**Background**
Mountain rescue teams, forestry services and pipeline operators need to move heavy kit over ground where a pickup bogs down and a crew shouldn't go. A builder of special vehicles will make them a tracked, battery-powered unmanned ground vehicle with a flat load deck, driven by radio. Volume is 30 a year.

**Goals**
- Carry 175 kg on the deck, including a 1,200 × 800 mm pallet, 600 mm high with its load, lashed from any side. Deck no higher than 850 mm.
- Reach 14 km/h on the level. Climb 30° fully laden, and stay parked there without power.
- Turn on the spot on grass and climb a 150 mm kerb.
- Run for 3 hours at 5 km/h on firm ground.
- Show the operator the surroundings by day and night, all round, from 20° below to 80° above the horizon, over the load.
- Tow light trailers with the users' 22 mm ball coupling, up to whatever the tracks can grip.

**Constraints**
- It travels on a trailer bed of 3.0 × 1.6 m, under a 1.9 m cover. Empty mass at most 550 kg.
- Mean ground pressure at most 10 kPa laden. Ground clearance between the tracks at least 250 mm.
- Hull to IP67. Equipment above it must shed rain. Use from −10 to 40 °C, with long spells parked in full sun.
- It must stop from a button on either side, by radio, and when the stop signal is lost.
- Batteries, fuses and drive must be reachable in the field with hand tools.

The maker has sheet metal, machining, welding, painting and electrical shops, and buys in castings, forgings, mouldings, formed and printed plastics, rubber, gears, heat treatment and circuit boards.

# The design

**What the ground asks**

I start with mass. My design figure is 415 kg empty, so 590 kg laden. A tally of the pieces comes out nearer 475 kg, so I size the drive for 650 kg.

On 30° that needs 650 × 9.81 × (0.5 + 0.09 for rolling) / 2 = 1.9 kN from each side. At 10 kPa it needs 0.64 m² of track on the ground.

One long track a side is the obvious layout. It would turn more easily, but on a 150 mm kerb a rigid track balances on the edge and tips the whole load. I choose four triangular pods, each rocking ±15° on its axle. Each lays 692 × 305 mm on the ground between its outer roller axes, which gives 7.6 kPa.

The price is steering effort. The contact patches lie on average 715 mm from the middle, against 530 mm for a long track of the same reach. On grass, at a side friction of 0.5, turning on the spot takes 0.5 × 6.4 kN × 715 / 980 = 2.3 kN a side.

**Two motors, four axles**

Four hub motors would hang in the mud with their cables flexing. I put two motors in the hull, one a side, each driving both its pods by chain. A drive is 430 mm long from encoder to sprocket, so two won't fit end to end across the hull. They lie side by side, 193 mm apart. That makes the chains unequal, at 102 and 126 links of 10B.

Each motor gives 14.3 N m rated. Through a 15:1 planetary reducer at 94 % that is 200 N m, and 14:24 sprockets make it 343 N m at the axles. On the track sprocket's 182 mm pitch radius this is 1.9 kN a side. Peak torque, as the controllers cap it, gives 3.0 kN. At 6,000 rpm the axles turn at 233 rpm, and 18 teeth of 63.5 mm make 16 km/h. The 16 N m spring-applied brakes hold 2.3 kN a side, and 30° asks 1.6 kN.

If one track did all the work at the reducer's peak of 350 N m, its chain would see 350 N m / 35.7 mm = 9.8 kN. The chain breaks at about 22 kN, but the reducer is rated for 9 kN radial, so the controllers cap the peak at 320 N m, which makes 9.0 kN. An idler sprocket, clamped in slots near each axle, takes up chain wear.

**Axles and pods**

The axle is one piece of 42CrMo4 from chain sprocket to outer pod bearing. In a turn, a quarter of the weight pushes sideways at the ground: 1.6 kN × 0.8 × 408 mm, plus 1.6 kN × 87 mm of overhang, is 0.66 kN m. On the 40 mm seat that is 105 MPa. Fatigue at the 1 mm fillets has yet to be worked out. The seal's land is induction hardened, and ground with the journals.

Pod frames are welded from box section and laser-cut plate, which suits 120 a year without tooling. Each pod has two bogies of two rollers, and an idler raised at the vehicle's end, its axle 205 mm up, to meet a kerb. A screw pushes the idler out to tension the track, and two bolts clamp it. Two springs on a rod centre the pod. Hard stops take over at 15°, sized for 740 N m: a quarter of the 590 kg on an idler drawn fully out gives 1.45 kN × 506 mm = 730 N m on a level pod. With the pod swung up to its stop the lever is 541 mm and the moment 780 N m, which the anchor arm, at about a quarter of its yield stress, can bear.

Forty identical wheels a vehicle, 1,200 a year, justify a mould, so they are glass-filled nylon. The track sprockets are routed polyethylene. Their bolts clamp steel spacers, because the plastic would creep under bolt load.

**A plastic tub round a steel frame**

A welded aluminium hull would have metres of seam to keep watertight. I use one vacuum-formed HDPE tub instead, nominally 5 mm, with side walls leaning 6° so that it leaves its tool. It keeps water out, and carries nothing heavier than the coolers and small fittings. Inside it stands a welded steel frame of two rails, four bulkheads, battery trays and a box-section member across each axle line.

The axle housings bolt through the wall to 12 mm doublers on the rails. Steel spacers carry the clamp force, and thick sponge seals on a wall whose thickness varies from forming. The wall moment is about 0.87 kN m, or 5.3 kN on each M10.

HDPE grows about 0.15 mm per metre and kelvin. Over half of 2.1 m, 30 K makes 4.7 mm. So the tub's flange isn't screwed to the deck. Lips on the rim strips press it to a sponge gasket, with 5 mm of room all round, though over the last 4 mm its edge rides up the lips' bend into the soft gasket. The two short strips at the stern corners have no lip, which leaves the gasket less well held there, so they must get one.

The hitch is backed by steel stays to the rear cross member. Its load is all that the tracks grip, 590 × 9.81 × 0.8 = 4.6 kN; I take 4.75 kN. The ball's 12 mm neck is a tight point: 4.75 kN × 18 mm / 170 mm³ = 500 MPa, so the stud is class 10.9. The M12 thread below sees 4.75 kN × 23 mm / 109 mm³ = 1,000 MPa, past yield, unless the collar's clamp takes it.

**Deck and view**

The deck is a welded aluminium frame and plate, held by eight M6 screws through its beams to the bulkheads, so that the payload's weight goes mainly to the steel frame and not to the plastic. A 3 mm hatch runs the full length of the middle. With its 26 screws out, it opens batteries, fuses, control board, chains and pumps.

A central mast would stand where the pallet goes. Two steel hoops form an arch over the deck instead. They leave 936 mm between the plugs at their feet, and about 700 mm of height over an 800 mm wide load. On top is a head with a day and a low-light camera. Two upright steel plates lift it 120 mm off the hoops, with its leads between them, so that it sees over the antennas. It pans without end on a slip ring, and tilts from 30° down to 90° up. Two cameras of under 1 kg each, at most 20 mm off the axis, ask 0.4 N m. The servo gives 3.5 N m. The head's shells are printed in PA12, as 60 a year won't carry a mould.

**Power, stopping and cables**

Two 51.2 V, 60 Ah batteries hold 6.1 kWh. At 10 % rolling drag, 5 km/h takes about 1.1 kW from them, and the 24 V equipment 0.36 kW at most. That is about 4 hours.

Both stop buttons and the radio stop receiver lie in series with the contactor's coil, the brakes and the controllers' enable. Any one of them opens the loop, and so does a lost signal. Leads to the arch's lamps, antennas and head run inside the hoops, and part at one sealed plug at each foot, so the arch lifts off whole. Coolant hoses stay inside the hull.

**Order of building**

The frame is welded, coated, fitted with chain idlers and lowered into the tub. Axles go in as bench-built cartridges, then drives, chains, batteries and the electrical shelf. The deck, rims and hatch close the hull. The arch follows, then the pods slide on from outside, each clamped by one end bolt and then joined to its centring rod. The tracks go on last.

**Check against the brief**

- Trailer: met, within 3.0 × 1.6 × 1.9 m. 2,664 mm long, 2,694 with the idlers fully out; 1,372 wide; 1,781 high, about 1,804 as the cameras tilt.
- Empty mass: met at 415 kg of 550, and at the 475 kg tally; to be weighed. The heavier figure also raises the loads on the pod stops and the hitch by about a tenth, to 860 N m and 5.1 kN, which they must be rechecked for.
- Payload of 175 kg: to be tested, above all small feet on the hatch, which spans openings of 444 × 410 mm.
- Pallet: met, 800 mm between 936. Load height: met, 600 mm under 700. Lashing: holes on every side, but the strength of the 5 mm of rim over each has to be worked out. Deck height: met, 730 mm of 850.
- Ground pressure: met, 7.6 kPa of 10. Clearance: met, 330 mm for 250.
- Speed: met, 16 km/h; 14 takes 2.5 kW at the tracks, and the motors give 6. 30° climb: to be tested. It takes all of the rated pull, so a long climb leans on the peak rating. Parking: the brakes hold, but both need a grip of tan 30° = 0.58, where I take 0.5 on grass; if a pull test doesn't show it, the lugs must be deeper.
- Turning on grass: to be tested. 2.3 kN is above the rated pull and below the peak, so only for short spells. On dry concrete, at 0.8, it would need 3.7 kN, and there it must turn in an arc.
- Kerb and 3 hours' running: to be tested.
- View: met, with the cameras 995 mm above the deck. To each side they look over an antenna: past its far edge, 404 mm out, 20° needs 404 × tan 20° = 147 mm of height, and the cameras have 152 mm. The antenna's top ends 385 mm out, which needs only 140 mm. Without the plates under the head they would have 32 mm, and each antenna would hide a patch about 16° wide, starting some 6° below the horizon, where someone low down beside the vehicle could go unseen. The higher head costs the antennas some sky, so reception is to be tested.
- Towing: to be tested. The ball's neck holds; its thread needs a preload worked out, or a thicker stud, and the welded stays have to prove it.
- Stops: met in the circuit; stopping distance to be tested.
- IP67 and the temperature range: missed in full sun, otherwise to be tested. In the sun the hull warms by more than the 30 K allowed for, and its flange then presses on the rims: from a 20 °C shop, 40 °C air alone takes 20 K, and sun on dark plastic adds well over 10 K. So round the bow and at the stern the deck's edge bars, the tub's flange and the lips must all reach further out, with more room at the rims, sized from a hull's temperature measured in the sun, and enough hold left at −10 °C, when the flange draws in by 4.7 mm. The wall is also held at the axles, 1,480 mm apart, where it would outgrow the steel by 6 mm; its bowing has to be worked out. The camera head only sheds rain.
- Field access: met for batteries, fuses and chains, though 26 screws are slow. Missed for the motors: they lie under the electrical shelf, which is 566 mm wide below a 444 mm opening, so changing one is a workshop job. The shelf must be split into two parts that each pass the opening, with plugs in the leads between them. Each part has to slide 61 mm inward before it can rise, so the units on it need a new layout; whether a 430 mm drive then lifts out has to be tried.

I haven't yet drawn the split shelf, the lips at the stern corners, or the wider flange and deck edge in the model that follows. All three hold up its release.

design.py (build123d, millimetres) builds the pieces and their assembly, and ends with product, the parts list, where each made piece names the folder of its shop programs. Its other words: bodies: what moves as one, the first standing still; joins: how the copies of a body hold; joints: a tree, each at 0 in the pose drawn; stops: copies that meet at the end of a range; loops: pins that close a linkage; couples: gears, screws, belts and cables; rolls: how it runs on the floor; springs: their two ends; cables: drawn only; order: each copy with the way it comes from, and how far; show: about six seconds of the product at work; along: threaded on before the wire is fixed; carries: the load of its use; yearly: how many are made in a year; spec: the ratings, loads, sizes and flows of such a product; drives: what moves each axis; tools: tool points with their payload. Part 1 of 5:

FILE: design.py
"""Quad-track unmanned ground vehicle: a formed tub on four rocking track pods, with a load deck and a sensor arch."""
import functools
from contextlib import contextmanager
from itertools import cycle
from math import acos, atan2, copysign, cos, degrees, hypot, pi, radians, sin, sqrt, tan

from build123d import *


def sind(angle):
    return sin(radians(angle))


def cosd(angle):
    return cos(radians(angle))


def tand(angle):
    return tan(radians(angle))


def polar(radius, angle, centre=(0, 0)):
    return (centre[0] + radius * cosd(angle), centre[1] + radius * sind(angle))


def bolt_circle(diameter, count, start=45):
    return [polar(diameter / 2, start + 360 * k / count) for k in range(count)]


def four(x, y):
    return [(x, y), (-x, y), (-x, -y), (x, -y)]


# ---------------------------------------------------------------- sizes
# x to the right, y forward, z up. In a pod: w outward from the track's middle, u from the axle toward the vehicle's end, v up from the axle.
SIDES = (1, -1)
PITCH = {3: 0.5, 4: 0.7, 5: 0.8, 6: 1, 8: 1.25, 10: 1.5, 12: 1.75}  # ISO 261 coarse
CLEAR = {3: 3.4, 4: 4.5, 5: 5.5, 6: 6.6, 8: 9, 10: 11, 12: 13}  # ISO 273
CLINCH = {4: (5.4, 7.9, 2), 6: (8.75, 11, 4)}  # self-clinching nuts: hole, body, height
BEARINGS = {"6208": (40, 80, 18), "6008": (40, 68, 15), "6207": (35, 72, 17), "6204": (20, 47, 14), "6802": (15, 24, 5), "6816": (80, 100, 10)}  # ISO 15: bore, outside, width
BEARING_CORNER = {"6208": 1.1, "6008": 1, "6207": 1.1, "6204": 1, "6802": 0.3, "6816": 0.6}  # ISO 15
WELD_PLAY = 0.3  # each side of what goes between welded faces

# Axes
TRACK_X, AXLE_Y, AXLE_Z = 490, 740, 408
POD_ROCK, BOGIE_ROCK, TENSION = 15, 3, (-30, 15)
TILT_Z, TILT_POSE = 1725, -10
TILT_RANGE = (-30, 90)  # the pan axis turns without end, on its slip ring

# Tub
TUB_WALL = 5
BELLY_Z, BELLY_X, SIDE_DRAFT = 330, 268, 6
FLANGE_Z, FLARE_X = 691, 497
TUB_ROWS = [(-1000, 550, 432, 583), (-780, 628, 462, 636), (780, 628, 462, 636), (1030, 545, 448, 638)]  # y, top of the side wall, x and z of the knee
CHINE_R, SHOULDER_R, KNEE_R, END_R, CHEEK_R, TUNNEL_R, LIP_R, FLANGE_R = 26, 30, 38, 24, 150, 12, 20, 16
BOW = [(805, BELLY_Z), (1012, FLANGE_Z)]
BOW_CHEEK = [(315, *BOW[1]), (FLARE_X, 915, FLANGE_Z), (345, *BOW[0])]
STERN = [(-985, FLANGE_Z), (-900, BELLY_Z)]
TUNNEL_X, TUNNEL_Z, TUNNEL_SLOPE = 124, 366, 30
HITCH_WALL = [(-898, 462), (-893, TUNNEL_Z)]
BOW_RAMP = [(856, 474), (960, 571)]
TUNNEL = [(-960, 468), *HITCH_WALL, (792, TUNNEL_Z), *BOW_RAMP]
RIBS, RIB_LENGTH, RIB_PITCH, RIB_HEIGHT, RIB_START = 3, 234, 22, 11, 12
DRAIN_X, DRAIN_Z, DRAIN_HEAD, DRAIN_FLANGE = 199, 357, 21, (35, 3)
DRAIN_THREAD, DRAIN_DEPTH, PLUG_LENGTH = 12, 21, 25
PANEL_THREAD, PANEL_HOLE = 22, 22.5  # IEC 60947-5-1 22 mm panel hole
FITTING_Y, RELEASE_Y, FITTING_Z, OUTLET_Z = 285, 345, 582, 520
COOLER, COOLER_Z, COOLER_RISE, NECK_PITCH, NECK_LENGTH, SPOUT_END = (400, 88, 50), 571, 8, 149, 30, -26  # under the overhang

# Hitch
HITCH_PLATE, HITCH_PLATE_Z, HITCH_PAD, HITCH_Z = (232, 80, 6), 409, (70, 36, 6), 397
HITCH_BAR, HITCH_REACH, BALL_D, BALL_AT = (30, 25), 107, 22, 89
HITCH_BOLTS = [(x, y + 5) for x, y in four(75, 16)]
STAY_X, STAY_HEIGHT, STAY_FOOT, SOCKET_HOLE, BACKING_T = 105, (-21, 35), 376, 32, 6
PUMP_X, PUMP_Y, PUMP_SCREWS = 200, -850, [(-6, -43), (14, -43)]

# Inner frame
FRAME_T, DOUBLER_T, DOUBLER_TOP, RAIL_Y, RAIL_Z = 3, 12, 124, 798, (355, 550)
MEMBER, MEMBER_R, MEMBER_Y, MEMBER_Z, KNEE_X, KNEE_Z = (40, 60, 3), 6, 698, 504, 170, 690  # EN 10219 box: height, width, wall
TIE, TIE_Z = (30, 12), 389  # EN 10058 flat: height, thickness
BULKHEAD_Y, BULKHEAD_FOOT, BULKHEAD_TOP, BULKHEAD_LIP = (200, 650), 372, 180, 26
CABLE_WINDOW, CABLE_Z, CHAIN_WINDOW, DECK_BOLT = (260, 50), 648, 28, (145, 15)
TRAY_T, TRAY_X, TRAY_Z, TRAY_LIP = 1.5, 170, (374, 545), 196
BATTERY, BATTERY_Y, POLE_X = (330, 400, 210), 445, 100
STRAP_T, STRAP_WIDTH, STRAP_SUNK, STRAP_Y, STRAP_SCREW_X, GUARD_X = 2, 30, 5, 80, 185, (173, 275)
BAY_Y, BAY_LENGTH = sum(BULKHEAD_Y) / 2, BULKHEAD_Y[1] - BULKHEAD_Y[0] - FRAME_T
BATTERY_TOP = TRAY_Z[0] + TRAY_T + BATTERY[2]
MID_BAY = BULKHEAD_Y[0] - FRAME_T / 2 - WELD_PLAY

# Axle, stations along x
HOUSING_X, WAIST_X, BELL_D, WAIST_D, HOUSING_BORE = (256, 440), (299, 402), 84, 54, 44
AXLE_BEARING_X, SEAL = (256, 415), (50, 68, 8)  # DIN 3760 seal
AXLE_FLANGE, AXLE_FLANGE_T, WALL_GASKET_T, AXLE_BOLTS, WALL_HOLE = 112, 8, 5, four(41, 41), 88
FRAME_HOLE = WALL_HOLE + 4  # the housing's bell passes the leaning rail and doubler
WALL_GASKET_SHEET, WALL_SPACER = 8, (18, CLEAR[10], TUB_WALL + WALL_GASKET_T)  # the sponge seals on a formed wall of 3.5 to 6
AXLE_D, RELIEF_D, COLLAR_D, SPIGOT_D, AXLE_END, AXLE_FILLET = 35, 39.8, SEAL[0], 42, 196, 1
SPROCKET_HUB_X, SPROCKET_HUB_D, HUB_SHOULDER_D = 462, 56, 60
HUB_FLANGE_D, HUB_FLANGE_T, HUB_BOLTS = 136, 8, bolt_circle(110, 4)  # 4 x 110 wheel hub
CHAIN_KEY, HUB_KEY, HUB_KEY_X, KEY_PROUD = (10, 8, 50), (12, 8, 70), 505, 3  # DIN 6885 A
POD_HUB_X, POD_BEARING_X, POD_HUB_D = (566, 662), (568, 643), 90
CAP_D, CAP_X, CAP_SCREWS = 96, (674, 686), bolt_circle(81, 4)
CAP_BOSS, FLUTES, FLUTE_D = 68, bolt_circle(74, 8), 14
POD_HUB_BORE, CAP_THREAD = 66, 10

# Chain drive: ISO 606 10B-1
CHAIN_PITCH, CHAIN_ROLLER, CHAIN_INSIDE, CHAIN_OUTSIDE, CHAIN_PLATE, TOOTH_WIDTH = 15.875, 10.16, 9.65, 16.4, 14.7, 9
MOTOR_TEETH, AXLE_TEETH, IDLER_TEETH, REDUCTION = 14, 24, 17, 15
SHORT, LONG = 102, 126  # links
MOTOR_Y, MOTOR_Z = 96.5, 488
CHAIN_X = {SHORT: 238, LONG: 212}
WHEEL_HUB, PINION_HUB = (52, 62), (52, 56)  # diameter, length
MOTOR_PLATE_X, MOTOR_PLATE_T, MOTOR_PLATE_Z, MOTOR_PLATE_LIP = 184, 8, (385, 562), 128
MOTOR_PLATE_BOLTS = [(145, 420), (145, 535)]
REDUCER_BOLTS, MOTOR_BOLTS, BRAKE_SCREWS, ENCODER_SCREWS = bolt_circle(100, 4), bolt_circle(145, 4), bolt_circle(112, 3, 30), bolt_circle(68, 2, 0)
REDUCER_PILOT, REDUCER_SHAFT, MOTOR_SHAFT, MOTOR_D = 80, 32, 22, 130
REDUCER_END, MOTOR_END, BRAKE_END, ENCODER_END = -115, -275, -331, -361  # from the reducer's face
MOTOR_NOSE, HUB_PLAY, SHAFT_LEAD = -58, 0.03, 1  # the motor's shaft: its end, its play in the hubs of reducer and brake, and its chamfers
INPUT_COLLAR, COLLAR_Z, COLLAR_SLIT = (58, 16), REDUCER_END + 9, 2  # the reducer's clamping collar: diameter, width
COLLAR_SCREW, COLLAR_ACCESS = (17.5, 8), 12  # where its screw's head bears, and the hole in the case above it
BALANCE_D, BALANCE_HOLES = 9, [polar(22, angle) for angle in (200, 235)]  # they balance the collar's slits and counterbore
BRAKE_HUB, BRAKE_KEY, BRAKE_KEY_Z, BRAKE_KEY_PROUD, BRAKE_KEYWAY = (36, 22), (6, 6, 20), MOTOR_END - 13, 2.5, 2.8  # diameter, length; DIN 6885 A
RACE, IDLER_SLOT, WASHER = (22, 10.2, 28), (436, 495), (20, 10.5, 2)  # ISO 7089 M10
HANGER_Y, HANGER_Z = 50, (517, 542)
# The idler stands near the axle, where the runs lie furthest apart. Raised, it gives 14 mm of slack for the connecting link;
# lowered, it takes up about a pitch of wear, and the plates of the two runs stay 7 mm apart or more.
IDLER_Y = BULKHEAD_Y[1] - FRAME_T / 2 - HANGER_Y


def pitch_radius(teeth):
    return CHAIN_PITCH / 2 / sind(180 / teeth)


# Track
TRACK_WIDTH, TRACK_PITCHES, BELT_T, TREAD = 305, 40, 10, 15
TRACK_PITCH, CORD_DEPTH = 63.5, 5  # the belt keeps its pitch at the cords
DRIVE_LUG = (110, 26, 14, 16)  # across, foot, tip, height
CENTRE_BLOCK = [(-53, -13), (53, -13), (31, 13), (-31, 13)]
SIDE_BLOCK = [(62, -13), (146, -13), (126, 13), (40, 13)]
SIDE_BAR = [(48, -6), (146, -6), (137, 6), (42, 6)]
SPROCKET_T, SPROCKET_TEETH, SPROCKET_NOTCH = 25, 18, (31, 17, 18)
SPROCKET_R = SPROCKET_TEETH * TRACK_PITCH / (2 * pi) - CORD_DEPTH
SPROCKET_HOLES, SPROCKET_HOLE_D, SPROCKET_BORE = bolt_circle(236, 10, 0), 50, SPROCKET_HUB_D + 0.2
SPROCKET_SPACER = (20, CLEAR[12], SPROCKET_T)  # the hub bolts clamp steel, not polyethylene
WHEEL_R, WHEEL_W, WHEEL_BORE, WHEEL_WALL, WHEEL_RIBS, WHEEL_DRAFT = 75, (66, 116), 55, 4, 6, 1

# Pod
BOGIE_U, BOGIE_V, ROLLER_U, IDLER = (-253, 203), -288, 118, (491, -203)
ROLLER_V = WHEEL_R + BELT_T + TREAD - AXLE_Z
ROCKER_W, ROCKER_T, ROLLER_TUBE_D = 127, 8, 58
ARM_ANGLE, ARM, ARM_W, ARM_END = 35, (60, 40, 3), 122, 320
CROSS, CROSS_WALL, CROSS_R, CROSS_W, TUBE_R, TUBE_CAP_T, VENT_HOLE = 50, 3, 276, -152, 6, 2, 4  # arm and cross tube are EN 10219 box
CROSS_U, CROSS_V = polar(CROSS_R, -ARM_ANGLE)
SLIDER_W, KEEL_T, KEEL_FOOT, STRUT_W = 30, 3, -273, 118
KEEL_W = SLIDER_W + WELD_PLAY
PIVOT_D, PIVOT_BORE, PIVOT_W, BUSH_D, BUSH_LENGTH, ROLLER_BORE = 30, 24, 123, 26, 25, 43
SLIDER_TAIL, SLIDER_HEIGHT, SLIDER_WALL, SLIDER_WINDOW = -150, 66, 20, (50, 16)
CLAMP_BOLTS, THRUST_U, THRUST_T, THRUST_HEIGHT, TENSION_D, TENSION_HEX = [(-138, 21), (-91, -21)], 286, 12, 40, 12, 19
HEX_LENGTH, SPANNER_V, KEEL_NOSE = 22, (-227, -143), 432  # a spanner reaches the tension screw through the keel plates
BOGIE_STOP, STOP_HEAD, ROLLER_ROOM = 45, 16, 11  # the head of an ISO 4762 M10 screw above the pivot stops the bogie clear of the keel
LIMITER_W, LIMITER_V, LUG_T, EYE_BOLT = -112, -80, 12, 330
SWIVEL, SWIVEL_FACE, SWIVEL_THREAD, LUG_HOLE, ROD_HOLE = (20, 32, 40), 24, 15, 10.1, 10.2
SPRING_D, SPRING_WIRE, SPRING_COILS, SPRING_FITTED, SPRING_FREE, SEAT_T = 30, 3.5, 9, 70, 94, 4
LIMITER_TRAVEL, STOP_FACE, STOP_NOSE, STOP_T = 22, (184, 208), 12, 8

# Deck
DECK_X = 530
DECK_SIDE = [(461, -1052), (DECK_X, -974), (DECK_X, 938), (324, 1042)]
DECK = DECK_SIDE + [(-x, y) for x, y in DECK_SIDE[::-1]]
GASKET_T, BAR, DECK_T, MAT_T, BEAM, BEAM_R = 4, 20, 2.5, 2, (40, 20, 2), 3
BAR_Z = FLANGE_Z + TUB_WALL + GASKET_T + BAR / 2
DECK_Z = BAR_Z + BAR / 2 + DECK_T
BEAM_Y = sorted(e * (y + BEAM[0] / 2) for e in SIDES for y in BULKHEAD_Y)
BEAM_HOLE, KEY_HOLE, WIDE_WASHER = 9, 22, (17, 6.4, 3)  # play for the two weldments; DIN 7349 M6
CARLING, CARLING_X = (20, 20, 2), 254  # they stiffen the deck under the hatch's seal
DECK_BOLTS = [point for y in BULKHEAD_Y for point in four(DECK_BOLT[0], y + DECK_BOLT[1])]
HATCH_FOAM, HATCH_GAP, HATCH_T, HATCH_OPENING, RIVET_NUT = 5, 3, 3, (222, 996), (6, 9)  # the nuts' heads set the foam's squeeze
GRIP, GRIP_T = (50, 24, 19), 2  # width, reach and height of the finger grip behind each end rim
HATCH_Z = DECK_Z + HATCH_GAP + HATCH_T
SIDE_MAT_T = HATCH_Z + MAT_T - DECK_Z
MAT_X, MAT_PITCH, MAT_GAP = 252, 442, 3
MAT_Y = [DECK[0][1] + k * MAT_PITCH for k in range(5)] + [DECK[3][1]]
HATCH_SCREW_X, HATCH_SCREW_Y = (80, 238), 1012
HATCH_SCREWS = [(s * HATCH_SCREW_X[1], MAT_Y[0] + MAT_PITCH * (k + 0.5) / 2) for s in SIDES for k in range(9)] + [point for x in HATCH_SCREW_X for point in four(x, HATCH_SCREW_Y)]
RIM_T, LASHING_Z, LASHING_D, LASHING_PITCH = 3, 735, 16, 73
RIM_Z, RIM_LIP, TUB_ROOM = (FLANGE_Z - RIM_T, 748), 20, 5  # the lip holds the tub's flange to the gasket, and lets it grow in the sun
RIM_BEND, CHEEK_LIP = 4, 196  # inside radius; length of the lip on a cheek rim
FOOT_Y, FOOT_BOLTS = 125, (-100, -35, 35, 100)
FOOT_LIP, FOOT_LIP_T, FOOT_LIP_TOP, FOOT_RECESS = 236, 1.5, 7, 240  # length, thickness, height above the bolts; length of its recess in the side bar
# Each edge of the deck: its two corners; then, from its middle (along the sides, from the arch), its lashing holes and rim screws.
EDGES = {
    "stern": (DECK[-1], DECK[0], [LASHING_PITCH * (k - 5.5) for k in range(12)], (-438, -255, -74, 74, 255, 438)),
    "quarter": (DECK[0], DECK[1], (0,), (-28, 28)),
    "side": (DECK[1], DECK[2], [s * (170 + LASHING_PITCH * k) for s in SIDES for k in range(11)], [s * (170 + 180 * k) for s in SIDES for k in range(5)]),
    "cheek": (DECK[2], DECK[3], (-73, 0, 73), (-84, 0, 84)),
    "bow": (DECK[3], DECK[4], (-298, -211, -124, 124, 211, 298), (-290, -181, -72, 72, 181, 290)),
}
LAMP, LAMP_SCREW, HEAD_LAMP_DROP, TAIL_LAMP_DROP, LAMP_LEAD = (114, 58, 46), 22, 6, 23, 8

# Arch
HOOP_D, HOOP_WALL, HOOP_X, HOOP_Y, HOOP_Z, HOOP_SHOULDER, HOOP_BEND = 38, 1.5, 511, 58, 1470, 125, 76
FOOT_T, FOOT_TOP = 5, (88, 822)
SIDE_LAMP, SIDE_LAMP_BACK, SIDE_LAMP_DIP = (100, 56, 46), 44, 22  # width, height and depth; height at the back; degrees below level
LAMP_PIVOT, LAMP_FROM_PIVOT = (540, 825), (36, -15)  # x, z; the middle of the lamp's back, up and along its beam
LAMP_LUG, LAMP_NECK = (11, 32), (18, 7, 32)  # diameter, length; length, thickness, lean to the back
BRACKET_T, BRACKET_EAR = 2, 6.5
BRACKET_FOOT, BRACKET_SCREWS, LAMP_GLAND = -30, [(-6, -22), (6, -22)], (10, 4)  # from the pivot; diameter, length
BAR_LEAD_X, SIDE_LEAD_Z, PLUG_LEAD_Z, STOP_Z = -200, 800, 746, 772
ARCH_SOCKET_X, ARCH_THREAD, ARCH_TAIL, ARCH_SEAL, COUPLING, ARCH_PLUG = 484, 30, -20, (37, 30, 2), (24, 5, 14), (32, 32)
LIGHT_BAR, LIGHT_BAR_Y, LIGHT_BAR_LEDS, TAB_T = (564, 60, 56), 80, 32, 3
ANTENNA_X, ANTENNA_Z, ANTENNA_D, ANTENNA_HEIGHT = 354, 1535, 100, 38
STEM_D, STEM_FOOT, STUD_D, STUD_PITCH, STUD_LENGTH = 20, 1453, 15.875, 2.309, 18  # 5/8-11 UNC
BRIDGE, HEAD_PLATE, HEAD_LEAD_HOLE = (70, 2 * HOOP_Y - HOOP_D, 3), (160, 132, 4), 32
HEAD_RISER = (120, 3, 120)  # width, thickness, height; it lets the cameras look 20 degrees down over the antennas
HEAD_Z = HOOP_Z + HOOP_D / 2 + HEAD_RISER[2] + HEAD_PLATE[2]

# Camera head
HEAD_D, HEAD_WIDTH, SHELL_WALL, BASE_HEIGHT, BASE_FLOOR = 112, 115, 3, 52, 5
BASE_D, BASE_CHAMFER = 118, 4
FOAM_SHEET, FOAM_GAP, RING_FLANGE = 1.5, 1, (38, 2)  # the gasket between the shells; the seat of the slip ring
SERVO_D, SERVO_LENGTH, SERVO_BORE, HORN_D, HORN_PROUD = 60, 28, 17, 36, 3
SERVO_SCREWS, HORN_SCREWS = bolt_circle(48, 4), bolt_circle(27, 4)
TABLE_Z = HEAD_Z + BASE_FLOOR + SERVO_LENGTH
TABLE_D, TABLE_HEIGHT, TABLE_WEB, CHEEK_X, CHEEK_T, CHEEK_FOOT = 100, 35, 5, 36, 8, 1668
CHEEK_SCREW_Y, CHEEK_SCREW_Z, CHEEK_THREAD, SHELL_SCREWS = 14, 1675, 12, [(24, 0), (-24, 0)]
TILT_SHAFT_X, TILT_END_D, TILT_FLAT, TILT_BORE, TILT_SLOT = (63, 77), 12, 5, 7, (-19, 26, 6)
CAMERA_X, CAMERA_Y = 101, (-53, -43, 44)  # the round back, its shoulder, the mouth
BACK_D, BACK_Z, BACK_EDGE = 64, 4, 3  # the round back: diameter, height of its centre above the tilt axis, edge radius
CAMERA_WIDTH, CAMERA_FLOOR, CAMERA_FLAT, CHIN_R = 52, -35, 16, 20  # the body before it, with its flat bottom
CAMERA_HUB_D, CAMERA_HUB_X, BEZEL_T = 24, HEAD_WIDTH / 2 + 1 - CAMERA_X, 4
DAY_LENS, NIGHT_LENS = (16, BACK_Z), (12, 10)  # diameter, height above the tilt axis
SHIELD_R, SHIELD_T, SHIELD_ARC, SHIELD_KNEE = 42, 1.5, (38, 144), 12.5  # the crown, about the round back; the inside radius down to the skirt
SHIELD_Y, SHIELD_FOOT, SHIELD_CORNER, SHIELD_SCREW_Y = (-56, 64), -24, 12, 32
SHIELD_BUFFER, SHIELD_SPACER = (8, 9), (7, 4.3, 10)  # diameter, height; outside, inside, length
SHIELD_X = CAMERA_WIDTH / 2 + SHIELD_SPACER[2] + SHIELD_T

# Equipment
SHELF_Z, SHELF_T, SHELF_X, SHELF_LIP, SHELF_BOLT = 585, 3, 283, 33, (170, 607)
SHELF_TOP = SHELF_Z + SHELF_T
SHELF_WINDOW, SHELF_WINDOW_AT = (74, 176), (139, 71)  # for a motor's leads and hoses
HOOD_X, HOOD_Y, HOOD_Z, HOOD_T, HOOD_FOOT, HOOD_SCREWS = 78, 165, 706, 1.5, 98, four(90, 150)
BOARD, BOARD_Y, BOARD_SCREWS, STANDOFF = (130, 140, 1.6), -85, four(60, 65), 12
BOARD_TOP = SHELF_Z + STANDOFF + BOARD[2]
FOOT_PLATE = 3
# Bought units on the shelf: size, and where each stands.
UNITS = {
    "Motor controller": ((88, 140, 55), [(236, MOTOR_Y), (-236, -MOTOR_Y)]),
    "Computer": ((130, 110, 45), [(0, 85)]),
    "Converter": ((70, 120, 35), [(-235, 100)]),
    "Contactor": ((60, 56, 50), [(230, -120)]),
    "Fuse holder": ((32, 100, 25), [(140, -100)]),
    "Bus bar": ((28, 120, 20), [(-150, 108)]),
    "Stop receiver": ((70, 40, 30), [(235, -30)]),
}
# The board's keyed sockets, from its middle.
PLUGS = {
    **{name: (56, 51 - 17 * k) for k, name in enumerate(("can right", "brake left", "lamp right", "stop right", "pan", "tilt", "bar rear"))},
    **{name: (-56, 51 - 17 * k) for k, name in enumerate(("supply", "bar front", "stop left", "lamp left", "can left", "brake right", "lamp head"))},
    **{name: (36 - 24 * k, -61) for k, name in enumerate(("contactor", "pump right", "lamp tail", "pump left"))},
    **{name: (19 * (k - 1), 61) for k, name in enumerate(("cooler left", "computer", "cooler right", "stop radio"))},
}


# ---------------------------------------------------------------- sketches and features that recur
X, Y, Z = Vector(1, 0, 0), Vector(0, 1, 0), Vector(0, 0, 1)
ON_BASE = (Align.CENTER, Align.CENTER, Align.MIN)


def at(origin, z=Z, x=None):
    """A place: its origin, and where the piece's z and x point."""
    z = Vector(z)
    return Plane(origin, x if x is not None else X if abs(z.X) < 1e-9 else Y if abs(z.Y) < 1e-9 else Z, z).location


def outline(*corners):
    """A sketch through corners (x, y) or (x, y, radius)."""
    with BuildSketch() as sketch:
        Polygon(*[corner[:2] for corner in corners], align=None)
        for x, y, *radius in corners:
            if radius:
                fillet(sketch.vertices().sort_by_distance((x, y, 0))[0], radius[0])
    return sketch.sketch


def both_sides(half):
    return [*half, *[(-x, *rest) for x, *rest in half[::-1]]]


def shifted(points, distance, closed=False):
    """A line of points moved to its left."""
    points = [Vector(*point) for point in points]
    ways = [(b - a).normalized() for a, b in zip(points, points[1:] + points[:closed])]
    left = [Vector(-way.Y, way.X) for way in ways]
    pairs = zip(left[-1:] + left, left) if closed else zip(left[:1] + left, left + left[-1:])
    return [tuple(point + (a + b) * (distance / (1 + a.dot(b))))[:2] for point, (a, b) in zip(points, pairs)]


def at_height(a, b, z):
    return (a[0] + (b[0] - a[0]) * (z - a[1]) / (b[1] - a[1]), z)


def bent(points, thickness, *radii):
    """The section of a bent sheet that lies to the left of the points, with one inside radius, or one for each bend."""
    other = shifted(points, thickness)
    turns = [(b[0] - a[0]) * (c[1] - b[1]) > (b[1] - a[1]) * (c[0] - b[0]) for a, b, c in zip(points, points[1:], points[2:])]
    near = [(*point, radius + thickness * left) for point, left, radius in zip(points[1:], turns, cycle(radii))]
    far = [(*point, radius + thickness * (not left)) for point, left, radius in zip(other[1:], turns, cycle(radii))]
    return outline(points[0], *near, points[-1], other[-1], *far[::-1], other[0])


def box_tube(width, height, wall, radius):
    with BuildSketch() as sketch:
        RectangleRounded(width, height, radius)
        RectangleRounded(width - 2 * wall, height - 2 * wall, radius - wall, mode=Mode.SUBTRACT)
    return sketch.sketch


def stepped(start, *steps, edge=0.5, side=1):
    """A turned contour (diameter, z) from z = 0; each step is (diameter, the station where it ends), and may add a chamfer of its own. Outside corners are chamfered, and the smallest steps are ramps."""
    def corner(d, other, z, way, edge=edge):
        height = 4 * edge if other is None else side * (d - other)
        size = min(edge, height / 4)
        return [(d, z)] if height <= 0 else [(d, z + 2 * way)] if height < 0.5 else [(d - 2 * side * size, z), (d, z + size * way)]

    points, sizes = [], [None, *[d for d, *_ in steps], None]
    for k, (d, end, *own) in enumerate(steps):
        points += corner(d, sizes[k], (steps[k - 1][1] if k else start) - start, 1, *own) + corner(d, sizes[k + 2], end - start, -1, *own)[::-1]
    return points


def bored(start, *steps, edge=0.5):
    return stepped(start, *steps, edge=edge, side=-1)


def shoulders(contour, radius):
    """The inside corners of a turned contour that have room for a fillet of this radius."""
    return [min(a, b) for a, b in zip(contour, contour[1:]) if radius and a[1] == b[1] and abs(a[0] - b[0]) > 2.5 * radius]


def half_section(outside, inside=None, radius=0):
    """The sketch that is revolved about z for a turned piece. radius: of the fillets at its shoulders."""
    inside, rounded = inside or [(0, outside[0][1]), (0, outside[-1][1])], shoulders(outside, radius)
    return Plane.XZ * outline(*[(d / 2, z, radius) if (d, z) in rounded else (d / 2, z) for d, z in outside + inside[::-1]])


def disc(diameter, z0, z1, mode=Mode.ADD):
    with Locations((0, 0, z0)):
        Cylinder(diameter / 2, z1 - z0, align=ON_BASE, mode=mode)


def bore(diameter, z0, z1):
    disc(diameter, z0, z1, Mode.SUBTRACT)


def groove(diameter, z0, z1):
    """Cuts the present part down to this diameter between two heights."""
    with BuildSketch(Plane.XY.offset(z0)) as cut:
        Circle(2 * diameter)
        Circle(diameter / 2, mode=Mode.SUBTRACT)
    extrude(cut.sketch, z1 - z0, mode=Mode.SUBTRACT)


def holes(diameter, points, mode=Mode.SUBTRACT):
    with Locations(*points):
        Circle(diameter / 2, mode=mode)


def windows(width, height, radius, points, mode=Mode.SUBTRACT):
    with Locations(*points):
        RectangleRounded(width, height, radius, mode=mode)


def tap_drill(size):
    return round(size - PITCH[size] + 0.01, 1)


def tapped(size, depth):
    """A blind tapped hole down from the present locations, drilled three pitches deeper."""
    core, floor = tap_drill(size) / 2, depth + 3 * PITCH[size]
    with BuildPart() as hole:
        revolve(Plane.XZ * outline((0, 0), (size / 2, 0), (size / 2, -depth), (core, -depth), (core, -floor), (0, -floor - core / tand(59))), Axis.Z)
    add(hole.part, mode=Mode.SUBTRACT)


def creases(part, least):
    """The edges at which two faces meet at more than this angle."""
    sides = {}
    for face in part.faces():
        for edge in face.edges():
            sides.setdefault(edge, []).append(face)
    return [edge for edge, pair in sides.items() if len(pair) == 2 and pair[0].normal_at(edge @ 0.5).get_angle(pair[1].normal_at(edge @ 0.5)) > least]


def wraps(wheels):
    """For a belt anticlockwise round wheels (x, y, radius): the angles at which it meets and leaves each. A wheel on its back has a negative radius."""
    leaves = [degrees(atan2(b[1] - a[1], b[0] - a[0]) - acos((a[2] - b[2]) / hypot(b[0] - a[0], b[1] - a[1]))) for a, b in zip(wheels, wheels[1:] + wheels[:1])]
    return [(meet % 360, meet % 360 + (leave - meet) % copysign(360, wheel[2])) for meet, leave, wheel in zip(leaves[-1:] + leaves, leaves, wheels)]


def belt_outline(wheels, grow=0):
    """The sketch inside a belt round these wheels."""
    arcs = [[polar(r + grow, angle, (x, y)) for angle in (a, (a + b) / 2, b)] for (x, y, r), (a, b) in zip(wheels, wraps(wheels))]
    with BuildSketch() as sketch:
        with BuildLine():
            for arc, following in zip(arcs, arcs[1:] + arcs[:1]):
                ThreePointArc(*arc)
                Line(arc[-1], following[0])
        make_face()
    return sketch.sketch


def belt_spans(wheels, rounds):
    """The arcs and straight runs of a belt: length, start, end. rounds: the belt's length in one turn of each wheel."""
    spans = []
    for k, ((x, y, r), (a, b)) in enumerate(zip(wheels, wraps(wheels))):
        nx, ny, nr = wheels[(k + 1) % len(wheels)]
        spans += [(rounds[k] * (b - a) / 360, (x, y, r, a), (x, y, r, b)), (sqrt(hypot(nx - x, ny - y) ** 2 - (nr - r) ** 2), (x, y, r, b), (nx, ny, nr, b))]
    return spans


def belt_stations(wheels, count, rounds=None, phase=0):
    """Even stations (x, y, angle of the outward normal) along a belt, from the top of the first wheel."""
    rounds = rounds or [2 * pi * r for _, _, r in wheels]
    spans, angles = belt_spans(wheels, rounds), wraps(wheels)
    total, stations = sum(span[0] for span in spans), []
    for k in range(count):
        run = (rounds[0] * ((270 - angles[0][0]) % 360 - 180) / 360 + (k + phase) * total / count) % total
        for length, start, end in spans:
            if run <= length:
                x, y, r, angle = [p + (q - p) * run / length for p, q in zip(start, end)]
                stations.append((*polar(r, angle, (x, y)), angle))
                break
            run -= length
    return stations


# ---------------------------------------------------------------- tub and hitch
def side_x(z, out=0):
    """Where the tub's side wall stands at this height, or a face that lies this far outside it."""
    return BELLY_X + (z - BELLY_Z) * tand(SIDE_DRAFT) + out / cosd(SIDE_DRAFT)


def on_side(s, y, z):
    """A place on the outside of a side wall: z outward, y up."""
    return at((s * side_x(z), y, z), (s * cosd(SIDE_DRAFT), 0, -sind(SIDE_DRAFT)), Y * s)


def on_end(line, x, z):
    """A place on a face of the bow or stern: z outward."""
    (y0, z0), (y1, z1) = line
    return at((x, *at_height(*line, z)), (0, z1 - z0, y0 - y1))


def deck_edge(name, s=1):
    """An edge of the deck on one side: the point that its holes are measured from, its direction, its outward normal, and its two ends."""
    a, b = [Vector(s * x, y) for x, y in EDGES[name][:2]]
    way = (b - a).normalized()
    zero = Vector(a.X, 0) if name == "side" else (a + b) / 2
    return zero, way, way.cross(Z) * s, ((a - zero).dot(way), (b - zero).dot(way))


ALL_EDGES = [(name, s) for name in EDGES for s in (SIDES[:1] if name in ("stern", "bow") else SIDES)]
TUB_FLANGE, SPACER_FIT = shifted(DECK, TUB_ROOM, closed=True), 0.1
AXLE_SEAT_Z = AXLE_Z + (WALL_GASKET_T + AXLE_FLANGE_T / 2) * sind(SIDE_DRAFT)
PODS = {"front right": (1, 1), "rear right": (1, -1), "front left": (-1, 1), "rear left": (-1, -1)}
AXLE_SEATS = {pod: on_side(s, e * AXLE_Y, AXLE_SEAT_Z) for pod, (s, e) in PODS.items()}
HITCH_SEAT = on_end(HITCH_WALL, 0, HITCH_PLATE_Z)
DRAINS = [on_end(STERN, s * DRAIN_X, DRAIN_Z) for s in SIDES]
FITTINGS = {
    "Brake release": [on_side(s, s * RELEASE_Y, FITTING_Z) for s in SIDES],
    "Bilge outlet": [on_side(s, PUMP_Y, OUTLET_Z) for s in SIDES],
    "Charging socket": [on_side(-1, -FITTING_Y, FITTING_Z)],
    "Vent": [on_side(-1, FITTING_Y, FITTING_Z)],
    "Isolator": [on_side(1, -FITTING_Y, FITTING_Z)],
}
NECKS = {s: [on_side(s, 0, COOLER_Z) * Pos(k * NECK_PITCH, 0) for k in (1, 0, -1)] for s in SIDES}  # a cooler's flow, return and lead


@functools.cache
def tub_body(inset):
    """The tub's outer body under a slab, or the room inside it."""
    flange, top = FLANGE_Z + inset, FLANGE_Z + 20
    with BuildPart() as body:
        for y, shoulder, knee_x, knee_z in TUB_ROWS:
            half = shifted([(0, BELLY_Z), (BELLY_X, BELLY_Z), (side_x(shoulder), shoulder), (knee_x, knee_z), (FLARE_X, FLANGE_Z)], inset)[1:]
            corners = [(*point, radius) for point, radius in zip(half, (CHINE_R - inset, SHOULDER_R + inset, KNEE_R - inset))]
            with BuildSketch(Plane.XZ.offset(-y)):
                add(outline(*both_sides([*corners, at_height(*half[-2:], top + 25)])))
        loft(ruled=True)
        with BuildPart(mode=Mode.INTERSECT) as ends:
            Box(3 * DECK_X, 4 * AXLE_Y, top, align=ON_BASE)
            for line in (BOW, STERN):
                split(bisect_by=Plane(on_end(line, 0, BELLY_Z)).offset(-inset), keep=Keep.BOTTOM)
            for s in SIDES:
                a, b, c = [Vector(s * x, y, z) for x, y, z in BOW_CHEEK]
                split(bisect_by=Plane(a, z_dir=(b - a).cross(c - a) * s).offset(-inset), keep=Keep.BOTTOM)
            fillet([edge for edge in ends.edges() if BELLY_X < abs(edge.center().X) < FLARE_X and edge.center().Y > 0], CHEEK_R - inset)
        fillet([edge for edge in creases(body.part, 30) if edge.center().Z < top - 1], END_R - inset)
        with BuildPart(mode=Mode.SUBTRACT) as tunnel:
            for s, flare in ((-1, 30), (-1, 0), (1, 0), (1, 30)):
                shift = inset - flare / tand(TUNNEL_SLOPE)
                line = [(*point, LIP_R - shift) if z == TUNNEL_Z else point for point, (_, z) in zip(shifted(TUNNEL, shift), TUNNEL)]
                with BuildSketch(Plane.YZ.offset(s * (TUNNEL_X + flare + inset * tand(TUNNEL_SLOPE)))):
                    add(outline(*line[::-1], (-1100, line[0][1]), (-1100, 0), (1100, 0), (1100, line[-1][1])))
            loft(ruled=True)
            fillet([edge for edge in creases(tunnel.part, 5) if abs(edge.center().X) < TUNNEL_X + 25 and edge.center().Z > 300 and abs(edge.center().Y) < 950], TUNNEL_R + inset)
        fillet([edge for edge in creases(body.part, 8) if abs(edge.center().X) < DRAIN_X and edge.center().Z < BOW_RAMP[1][1]], LIP_R - inset)
        with Locations((0, 0, flange)):
            Box(2 * DECK_X + 100, 3 * AXLE_Y, 30, align=ON_BASE)
        fillet(body.faces().filter_by(Plane.XY).filter_by_position(Axis.Z, flange - 0.1, flange + 0.1)[0].inner_wires()[0].edges(), FLANGE_R + inset)
    return body.part


def make_tub():
    with BuildPart() as tub:
        add(tub_body(0))
        extrude(outline(*TUB_FLANGE), FLANGE_Z + TUB_WALL + 1, mode=Mode.INTERSECT)
        add(tub_body(TUB_WALL), mode=Mode.SUBTRACT)
        for diameter, places in tub_holes():
            with Locations(*places):
                bore(diameter, -TUB_WALL - 1, 1)
    return tub.part


def tub_holes():
    return [(WALL_HOLE, list(AXLE_SEATS.values())),
            (WALL_SPACER[0], [seat * Pos(*point) for seat in AXLE_SEATS.values() for point in AXLE_BOLTS]),
            (WALL_SPACER[0], [HITCH_SEAT * Pos(*point) for point in HITCH_BOLTS]),
            (PANEL_HOLE, sum([*FITTINGS.values(), *NECKS.values()], DRAINS))]


RIB_SECTION = [(0, 0), (RIB_PITCH, 0), (RIB_PITCH, 2), (7, RIB_HEIGHT), (2, RIB_HEIGHT)]


def make_bow_rib():
    with BuildPart() as rib:  # a strip welded on, as the sheet won't draw so finely
        extrude(Plane.YZ * outline(*RIB_SECTION), RIB_LENGTH / 2, both=True)
    return rib.part


DRAIN_BUNG = stepped(-DRAIN_DEPTH, (PANEL_HOLE + 0.04, 0), DRAIN_FLANGE)  # it rubs in its hole for the spin weld


def make_drain_bung():
    with BuildPart() as bung:
        revolve(half_section(DRAIN_BUNG), Axis.Z)
        Hole(DRAIN_THREAD / 2)
    return bung.part


def make_hitch_plate():
    with BuildPart() as plate:
        with BuildSketch():
            RectangleRounded(*HITCH_PLATE[:2], 8)
        extrude(amount=HITCH_PLATE[2])
        with Locations(*[(x, y, HITCH_PLATE[2]) for x, y in HITCH_BOLTS]):
            CounterSinkHole(CLEAR[8] / 2, 1.12 * 8, counter_sink_angle=90)  # ISO 10642 M8
    return plate.part


def make_hitch_gasket():
    with BuildPart() as gasket:
        with BuildSketch():
            RectangleRounded(*HITCH_PLATE[:2], 8)
            holes(WALL_SPACER[0], HITCH_BOLTS)
        extrude(amount=WALL_GASKET_SHEET)
    return gasket.part


def make_hitch_pad():
    with BuildPart() as pad:
        with BuildSketch():
            RectangleRounded(*HITCH_PAD[:2], 2)
        extrude(amount=HITCH_PAD[2])
    return pad.part


def make_hitch_bar():
    with BuildPart() as bar:
        Box(*HITCH_BAR, HITCH_REACH, align=ON_BASE)
        with Locations(at((0, 0, BALL_AT), Y)):
            Hole(12 / 2)
    return bar.part


# ---------------------------------------------------------------- inner frame
def make_rail():
    low, high = [(z - AXLE_SEAT_Z) / cosd(SIDE_DRAFT) for z in RAIL_Z]
    with BuildPart() as rail:
        with BuildSketch():
            add(outline(*both_sides([(RAIL_Y, low, 10), (RAIL_Y, 12 - low, 10), (AXLE_Y - 5, high, 10)])))
            windows(120, 135, 30, [(s * BAY_Y + 142 * k, (low + high) / 2) for s in SIDES for k in (-1, 0, 1)])
            windows(165, 135, 30, [(s * 95, (low + high) / 2) for s in SIDES])
            with Locations((AXLE_Y, 0), (-AXLE_Y, 0)):
                holes(FRAME_HOLE, [(0, 0)])
                holes(CLEAR[10], AXLE_BOLTS)
        extrude(amount=FRAME_T)
    return rail.part


def make_axle_doubler():
    """Takes an axle housing's bolts, and leads their moments to the cross member above it and the bulkhead at -x."""
    root, half = BULKHEAD_Y[1] + FRAME_T / 2 - AXLE_Y, AXLE_Z - RAIL_Z[0]
    with BuildPart() as doubler:
        with BuildSketch():
            add(outline((root, -half), (half, -half, 10), (half, half + 10, 10), (0, DOUBLER_TOP, 10), (root, DOUBLER_TOP)))
            holes(FRAME_HOLE, [(0, 0)])
            holes(10, AXLE_BOLTS)
        extrude(amount=DOUBLER_T / 2, both=True)
    return doubler.part


MEMBER_X, TIE_X = [side_x(z, -TUB_WALL - FRAME_T - DOUBLER_T) for z in (MEMBER_Z, TIE_Z)]


def make_cross_member():
    """Joins the two doublers of an axle line, and takes the moment of the tracks' pull; x across, y up."""
    with BuildPart() as member:
        extrude(Plane.YZ * box_tube(*MEMBER, MEMBER_R), DECK_X, both=True)
        for s in SIDES:
            split(bisect_by=Plane((s * MEMBER_X, 0, 0), z_dir=(-s * cosd(SIDE_DRAFT), sind(SIDE_DRAFT), 0)))
        with Locations(at((0, -MEMBER[0] / 2, 0), -Y)):
            bore(VENT_HOLE, -MEMBER[2], 0)
    return member.part


def make_axle_tie():
    """Joins the feet of two doublers, between the runs of the chains; with the cross member it takes the pods' overhang and side push. x across, y up."""
    with BuildPart() as tie:
        extrude(outline(*both_sides([(TIE_X + y * tand(SIDE_DRAFT), y) for y in (-TIE[0] / 2, TIE[0] / 2)])), TIE[1] / 2, both=True)
    return tie.part


def make_knee():
    """Braces the top of an outer bulkhead, and with it the deck, to the cross member."""
    root, top = BULKHEAD_Y[1] + FRAME_T / 2, MEMBER_Z + MEMBER[0] / 2
    with BuildPart() as knee:
        extrude(outline((root + 10, KNEE_Z), (root, KNEE_Z), (root, top), (MEMBER_Y + MEMBER[1] / 2 - MEMBER_R, top)), FRAME_T / 2, both=True)
    return knee.part


def bulkhead(chain_windows, bolts):
    """A cross wall with a lip to which a deck beam is bolted; x across, y up."""
    top, inside = BAR_Z - BAR / 2, -TUB_WALL - FRAME_T
    with BuildPart() as wall:
        extrude(Plane.YZ * bent([(BULKHEAD_FOOT, FRAME_T / 2), (top, FRAME_T / 2), (top, -BULKHEAD_LIP)][::-1], FRAME_T, FRAME_T), DECK_X, both=True)
        with BuildSketch():
            add(outline(*both_sides([*[(side_x(z, inside), z) for z in (BULKHEAD_FOOT, RAIL_Z[1])], (BULKHEAD_TOP, top - 25), (BULKHEAD_TOP, top)])))
            windows(*CABLE_WINDOW, 15, [(0, CABLE_Z)])
            windows(170, 180, 25, [(0, 495)])
            for low, high in chain_windows:
                windows(CHAIN_WINDOW, high - low, 6, [(x, (low + high) / 2) for x in (CHAIN_X[LONG], -CHAIN_X[SHORT])])
            for size, points in bolts:
                holes(CLEAR[size], both_sides(points))
        extrude(amount=BULKHEAD_LIP, both=True, mode=Mode.INTERSECT)
        with Locations(*[at((x, top, -y), Y) for x, y in both_sides([DECK_BOLT])]):
            bore(CLINCH[6][0], -FRAME_T, 0)
    return wall.part


def make_inner_bulkhead():
    return bulkhead([(398, 530)], [(8, MOTOR_PLATE_BOLTS), (6, [SHELF_BOLT])])


def make_outer_bulkhead():
    return bulkhead([(360, 384), (402, 480)], [])


def make_battery_tray():
    half = [(TRAY_X, TRAY_Z[0]), (TRAY_X, TRAY_Z[1] - TRAY_T), (TRAY_LIP, TRAY_Z[1] - TRAY_T)]
    with BuildPart() as tray:
        extrude(Plane.XZ * bent(both_sides(half[::-1])[::-1], TRAY_T, TRAY_T), BAY_LENGTH / 2, both=True)
        with Locations(*[(x, y + BATTERY_Y - BAY_Y, TRAY_Z[1]) for x, y in four(STRAP_SCREW_X, STRAP_Y)]):
            Hole(CLINCH[6][0] / 2)
        with Locations((0, 0, TRAY_Z[0])), GridLocations(150, 135, 2, 3):
            Hole(45)
        with BuildSketch(Plane.YZ):  # the idlers' bolts go in through these slots
            with Locations((IDLER_Y - BAY_Y, sum(IDLER_SLOT) / 2)):
                SlotCenterToCenter(IDLER_SLOT[1] - IDLER_SLOT[0], SOCKET_HOLE, rotation=90)
        extrude(amount=TRAY_X, both=True, mode=Mode.SUBTRACT)
        with BuildSketch(Plane.XY.offset(TRAY_Z[1])):  # and a spanner reaches them through these notches
            windows(38, 4 * HANGER_Y, 6, both_sides([(TRAY_LIP, BAY_LENGTH / 2)]), Mode.ADD)
        extrude(amount=-TRAY_T, mode=Mode.SUBTRACT)
    return tray.part


def make_idler_hanger():
    """Spans from a battery tray to the rail, over the chain; x across, y up."""
    with BuildPart() as hanger:
        extrude(outline(*[(TRAY_X, z) for z in HANGER_Z[::-1]], *[(side_x(z, -TUB_WALL - FRAME_T), z) for z in HANGER_Z]), FRAME_T / 2, both=True)
    return hanger.part


def make_idler_cheek():
    """Two of them hang between a hanger and the outer bulkhead, and the idler's race is clamped between them; y up."""
    with BuildPart() as cheek:
        with BuildSketch():
            add(outline(*both_sides([(18, IDLER_SLOT[0] - 16, 12), (HANGER_Y, HANGER_Z[0]), (HANGER_Y, HANGER_Z[1])])))
            with Locations((0, sum(IDLER_SLOT) / 2)):
                SlotOverall(IDLER_SLOT[1] - IDLER_SLOT[0] + 10, 10.5, rotation=90, mode=Mode.SUBTRACT)
        extrude(amount=FRAME_T / 2, both=True)
    return cheek.part


def make_battery_strap():
    foot = TRAY_Z[1] + STRAP_T - BATTERY_TOP + STRAP_SUNK
    with BuildPart() as strap:
        extrude(Plane.XZ * bent(both_sides([(-TRAY_LIP, foot), (3 - TRAY_X, foot), (3 - TRAY_X, 0)]), STRAP_T, STRAP_T), STRAP_WIDTH / 2, both=True)
        with Locations((STRAP_SCREW_X, 0), (-STRAP_SCREW_X, 0)):
            Hole(CLEAR[6] / 2)
    return strap.part


def make_chain_guard():
    with BuildPart() as guard:
        with BuildSketch():
            with Locations((sum(GUARD_X) / 2 - STRAP_SCREW_X, BAY_Y - BATTERY_Y)):
                RectangleRounded(GUARD_X[1] - GUARD_X[0], BAY_LENGTH - 2 * BULKHEAD_LIP, 8)
            holes(CLEAR[6], [(0, STRAP_Y), (0, -STRAP_Y)])
        extrude(amount=STRAP_T / 2, both=True)
    return guard.part


def make_hitch_backing():
    with BuildPart() as backing:
        with BuildSketch():
            with Locations((0, sum(STAY_HEIGHT) / 2)):
                RectangleRounded(2 * STAY_X + 8, STAY_HEIGHT[1] - STAY_HEIGHT[0], 4)
            holes(CLEAR[8], HITCH_BOLTS)
        extrude(amount=BACKING_T)
    return backing.part

def make_hitch_stay():
    """Leads the hitch's pull to the rear cross member and bulkhead. A socket reaches the axle's end bolt through it."""
    def behind_hitch(up, out):
        return tuple((HITCH_SEAT * Pos(0, up, out)).position)[1:]

    root, heel, top = -BULKHEAD_Y[1] - FRAME_T / 2, -MEMBER_Y - MEMBER[1] / 2, MEMBER_Z - MEMBER[0] / 2
    toe, over_tie = root - TIE[1], TIE_Z + TIE[0] / 2 + WELD_PLAY
    with BuildPart() as stay:
        with BuildSketch():
            add(outline(*[behind_hitch(up, -TUB_WALL - BACKING_T) for up in STAY_HEIGHT[::-1]], (-RAIL_Y, STAY_FOOT),
                        (toe, STAY_FOOT), (toe, over_tie), (root, over_tie), (root, top), (heel, top)))
            holes(SOCKET_HOLE, [(-AXLE_Y, AXLE_Z)])
            holes(CLEAR[6], [behind_hitch(*point) for point in PUMP_SCREWS])
        extrude(amount=FRAME_T / 2, both=True)
    return stay.part


# ---------------------------------------------------------------- axles and chain drive
BIG, SLIM, WIDE, SMALL = [BEARINGS[number] for number in ("6207", "6008", "6208", "6204")]
K7, K6, P7, H6 = 0.01, 0.01, 0.03, -0.01  # ISO 286: the interference of a bearing in its seat and on its journal
BIG_SEAT, SLIM_SEAT, WIDE_SEAT, SMALL_SEAT, SMALL_JOURNAL = BIG[1] - K7, SLIM[1] - K7, WIDE[1] - K7, SMALL[1] - K7, SMALL[0] + K6
JOURNALS = (BIG[0] + K6, SLIM[0] + K6, WIDE[0] + H6, BIG[0] + H6)  # the pod slides on by hand, and the end bolt clamps its inner rings
COLLAR_X, SLEEVE_X, CAP_START = AXLE_BEARING_X[1] + SLIM[2], POD_BEARING_X[0] + WIDE[2], POD_BEARING_X[1] + BIG[2]
HUB_FACE, HUB_SEAT = SPROCKET_T / 2 + HUB_FLANGE_T, SPIGOT_D - 0.08
KEY_X = sum(CHAIN_X.values()) / 2
KEYWAY, END_THREAD, RING_FACE = 3.3, 24, 45  # DIN 6885 depth in the hub; the diameter that bears on a 6207's inner ring
SUPPORT_X, SUPPORT_T, SUPPORT_EDGE = AXLE_BEARING_X[0] + BIG[2], 8, 0.2
SUPPORT_RING = (stepped(0, (RING_FACE, SUPPORT_T)), bored(0, (AXLE_D + 0.1, SUPPORT_T), edge=AXLE_FILLET))
AXLE_HOUSING = (stepped(HOUSING_X[0], (BELL_D, HOUSING_X[1]), edge=1),
                bored(HOUSING_X[0], (BIG_SEAT, HOUSING_X[0] + BIG[2]), (64, WAIST_X[0] - 10), (HOUSING_BORE, WAIST_X[1] + 10), (62, AXLE_BEARING_X[1]), (SLIM_SEAT, HOUSING_X[1]), edge=1))
DRIVE_AXLE = stepped(AXLE_END, (AXLE_D - 0.1, AXLE_BEARING_X[0] - 2), (JOURNALS[0], SUPPORT_X + SUPPORT_T), (RELIEF_D, AXLE_BEARING_X[1] - 2, SUPPORT_EDGE), (JOURNALS[1], COLLAR_X),
                     (COLLAR_D, SPROCKET_HUB_X), (HUB_SEAT, POD_BEARING_X[0] - 2), (JOURNALS[2], SLEEVE_X + 2), (RELIEF_D, POD_BEARING_X[1] - 3), (JOURNALS[3], CAP_START - 1), edge=1)
AXLE_KEYS = [(AXLE_D, CHAIN_KEY, KEY_X), (SPIGOT_D, HUB_KEY, HUB_KEY_X)]
SPROCKET_HUB = (stepped(SPROCKET_HUB_X, (HUB_SHOULDER_D, TRACK_X - HUB_FACE), (SPROCKET_HUB_D, POD_BEARING_X[0] - 4), (52, POD_BEARING_X[0])),
                bored(SPROCKET_HUB_X, (SPIGOT_D, POD_BEARING_X[0]), edge=1.2))
SLEEVE_BORE, SLEEVE_COLLAR = 41, POD_HUB_BORE - 1  # the collar keeps the sleeve in line until the axle enters it
POD_SLEEVE = (stepped(SLEEVE_X, (47, POD_BEARING_X[1] - 5), (SLEEVE_COLLAR, POD_BEARING_X[1] - 2), (46, POD_BEARING_X[1]), edge=0.3), bored(SLEEVE_X, (SLEEVE_BORE, POD_BEARING_X[1]), edge=0.3))


def make_axle_housing():
    with BuildPart() as housing:
        revolve(half_section(*AXLE_HOUSING), Axis.Z)
        groove(WAIST_D, *[x - HOUSING_X[0] for x in WAIST_X])
    return housing.part


def wall_flange(hole, bolt_hole, thickness):
    with BuildPart() as flange:
        with BuildSketch():
            RectangleRounded(AXLE_FLANGE, AXLE_FLANGE, 15)
            holes(hole, [(0, 0)])
            holes(bolt_hole, AXLE_BOLTS)
        extrude(amount=thickness)
    return flange.part


def make_axle_flange():
    return wall_flange(BELL_D + 1.4, CLEAR[10], AXLE_FLANGE_T)  # it leans on the housing as the wall does


def make_axle_gasket():
    return wall_flange(WALL_HOLE, WALL_SPACER[0], WALL_GASKET_SHEET)


def make_anchor_arm():
    """Carries the spring rod; its nose hangs between the pod's stop struts."""
    with BuildPart() as arm:
        with BuildSketch():
            add(outline(*both_sides([(STOP_NOSE, -STOP_FACE[1], 4), (STOP_NOSE, 6 - STOP_FACE[0]), (WAIST_D / 2 + 8, 0, 2)])))
            holes(WAIST_D + 0.2, [(0, 0)])
            holes(8, [(0, LIMITER_V)])
        extrude(amount=LUG_T / 2, both=True)
    return arm.part


def keyseat(diameter, key, z, proud=KEY_PROUD):
    """Cuts the seat of a key toward +x."""
    with BuildSketch(Plane((diameter / 2 + proud - key[1], 0, z), Z, X)) as seat:
        SlotOverall(key[2], key[0])
    extrude(seat.sketch, key[1], mode=Mode.SUBTRACT)


def keyway(diameter, key, length, depth=KEYWAY):
    """Cuts the way of a key through a hub, toward +x."""
    Box(diameter / 2 + depth, key[0], length, align=(Align.MIN, Align.CENTER, Align.MIN), mode=Mode.SUBTRACT)


def make_drive_axle():
    """In one piece from the chain sprocket to the pod's outer bearing."""
    with BuildPart() as axle:
        revolve(half_section(DRIVE_AXLE, radius=AXLE_FILLET), Axis.Z)
        for diameter, key, x in AXLE_KEYS:
            keyseat(diameter, key, x - AXLE_END)
        with Locations(at((0, 0, 0), -Z), at((0, 0, DRIVE_AXLE[-1][1]))):
            tapped(12, END_THREAD)
    return axle.part


def make_sprocket_hub():
    with BuildPart() as hub:
        revolve(half_section(*SPROCKET_HUB), Axis.Z)
        keyway(SPIGOT_D, HUB_KEY, POD_BEARING_X[0] - SPROCKET_HUB_X)
    return hub.part


def make_hub_flange():
    with BuildPart() as flange:
        with BuildSketch():
            RectangleRounded(HUB_FLANGE_D - 30, HUB_FLANGE_D - 30, 14)
            holes(SPROCKET_HUB_D + 0.4, [(0, 0)])
            holes(CLEAR[12], HUB_BOLTS)
        extrude(amount=HUB_FLANGE_T)
    return flange.part


def turned(*contours):
    with BuildPart() as piece:
        revolve(half_section(*contours), Axis.Z)
    return piece.part


def make_support_ring():
    """The abutment of the inboard 6207. The axle's own shoulder is low, as the 6008 passes over it."""
    return turned(*SUPPORT_RING)


def make_pod_sleeve():
    return turned(*POD_SLEEVE)


END_WASHERS, END_WASHER_T = {10: 32, 12: 44}, 6  # diameter by bolt size


def end_washer(size):
    with BuildPart() as washer:
        with BuildSketch():
            Circle(END_WASHERS[size] / 2)
            holes(size + 0.5, [(0, 0)])
        extrude(amount=END_WASHER_T)
    return washer.part


def make_shaft_washer():
    return end_washer(10)


def make_axle_washer():
    return end_washer(12)


def tooth_outline(teeth):
    """ISO 606 teeth with straight flanks; a roller's seat lies on +x."""
    radius, seat, flank = pitch_radius(teeth), CHAIN_ROLLER / 2 + 0.15, 28
    with BuildSketch() as gap:
        heel = polar(seat, 90 + flank)
        toe = polar(10, flank, heel)
        Circle(seat)
        Polygon((heel[0], -heel[1]), (toe[0], -toe[1]), toe, heel, align=None)
    with BuildSketch() as wheel:
        Circle(tip_diameter(teeth) / 2)
        with PolarLocations(radius, teeth):
            add(gap.sketch, mode=Mode.SUBTRACT)
    return wheel.sketch


def tip_diameter(teeth):
    return round(2 * pitch_radius(teeth) + 6)


def sprocket_blank(teeth, hub, shaft, rows):
    """rows: the middle of each ring of teeth."""
    (diameter, length), ease = hub, (hub[0] - RING_FACE) / 2
    body = stepped(0, (diameter, rows[0] - TOOTH_WIDTH / 2), (tip_diameter(teeth), rows[-1] + TOOTH_WIDTH / 2), hub, edge=1)[2:-2]
    return [(RING_FACE, 0), (diameter, ease), *body, (diameter, length - ease), (RING_FACE, length)], bored(0, (shaft, length))


AXLE_SPROCKET = (AXLE_TEETH, WHEEL_HUB, AXLE_D, [WHEEL_HUB[1] / 2 + CHAIN_X[SHORT] - KEY_X])  # turned round, it serves the other chain line
MOTOR_SPROCKET = (MOTOR_TEETH, PINION_HUB, REDUCER_SHAFT, [PINION_HUB[1] / 2 + CHAIN_X[links] - KEY_X for links in (LONG, SHORT)])


def chain_sprocket(teeth, hub, shaft, rows):
    with BuildPart() as sprocket:
        revolve(half_section(*sprocket_blank(teeth, hub, shaft, rows)), Axis.Z)
        for first, second in zip(rows, rows[1:]):
            groove(hub[0], first + TOOTH_WIDTH / 2, second - TOOTH_WIDTH / 2)
        extrude(tooth_outline(teeth), hub[1], mode=Mode.INTERSECT)
        keyway(shaft, CHAIN_KEY, hub[1])
    return sprocket.part


def make_axle_sprocket():
    return chain_sprocket(*AXLE_SPROCKET)


def make_motor_sprocket():
    return chain_sprocket(*MOTOR_SPROCKET)


CHAIN_ROUNDS = [CHAIN_PITCH * teeth for teeth in (MOTOR_TEETH, AXLE_TEETH, -IDLER_TEETH)]


def chain_wheels(links):
    """The reducer's sprocket at the origin, the axle's toward +x, and the idler, which presses the upper run down until a new chain is taut."""
    motor, (low, high) = -MOTOR_Y if links == LONG else MOTOR_Y, IDLER_SLOT
    while high - low > 1e-4:
        z = (low + high) / 2
        wheels = [(0, 0, pitch_radius(MOTOR_TEETH)), (AXLE_Y - motor, AXLE_Z - MOTOR_Z, pitch_radius(AXLE_TEETH)), (IDLER_Y - motor, z - MOTOR_Z, -pitch_radius(IDLER_TEETH))]
        low, high = (z, high) if sum(span[0] for span in belt_spans(wheels, CHAIN_ROUNDS)) > links * CHAIN_PITCH else (low, z)
    return wheels


def chain_rollers(links):
    return belt_stations(chain_wheels(links), links, CHAIN_ROUNDS)


def make_motor_plate():
    face = MOTOR_PLATE_X + MOTOR_PLATE_T
    with BuildPart() as plate:
        section = bent([(MOTOR_PLATE_LIP, -MID_BAY), (face, -MID_BAY), (face, MID_BAY), (MOTOR_PLATE_LIP, MID_BAY)], MOTOR_PLATE_T, 1.5 * MOTOR_PLATE_T)
        extrude(Plane.XY.offset(MOTOR_PLATE_Z[0]) * section, MOTOR_PLATE_Z[1] - MOTOR_PLATE_Z[0])
        with BuildSketch(Plane.YZ):
            with Locations((-MOTOR_Y, MOTOR_Z)):
                Circle(REDUCER_PILOT / 2 + 0.2)
                holes(CLEAR[8], REDUCER_BOLTS, Mode.ADD)
        extrude(amount=face, mode=Mode.SUBTRACT)
        with Locations(*[at((x, 0, z), Y) for x, z in MOTOR_PLATE_BOLTS]):
            Hole(CLEAR[8] / 2)
    return plate.part
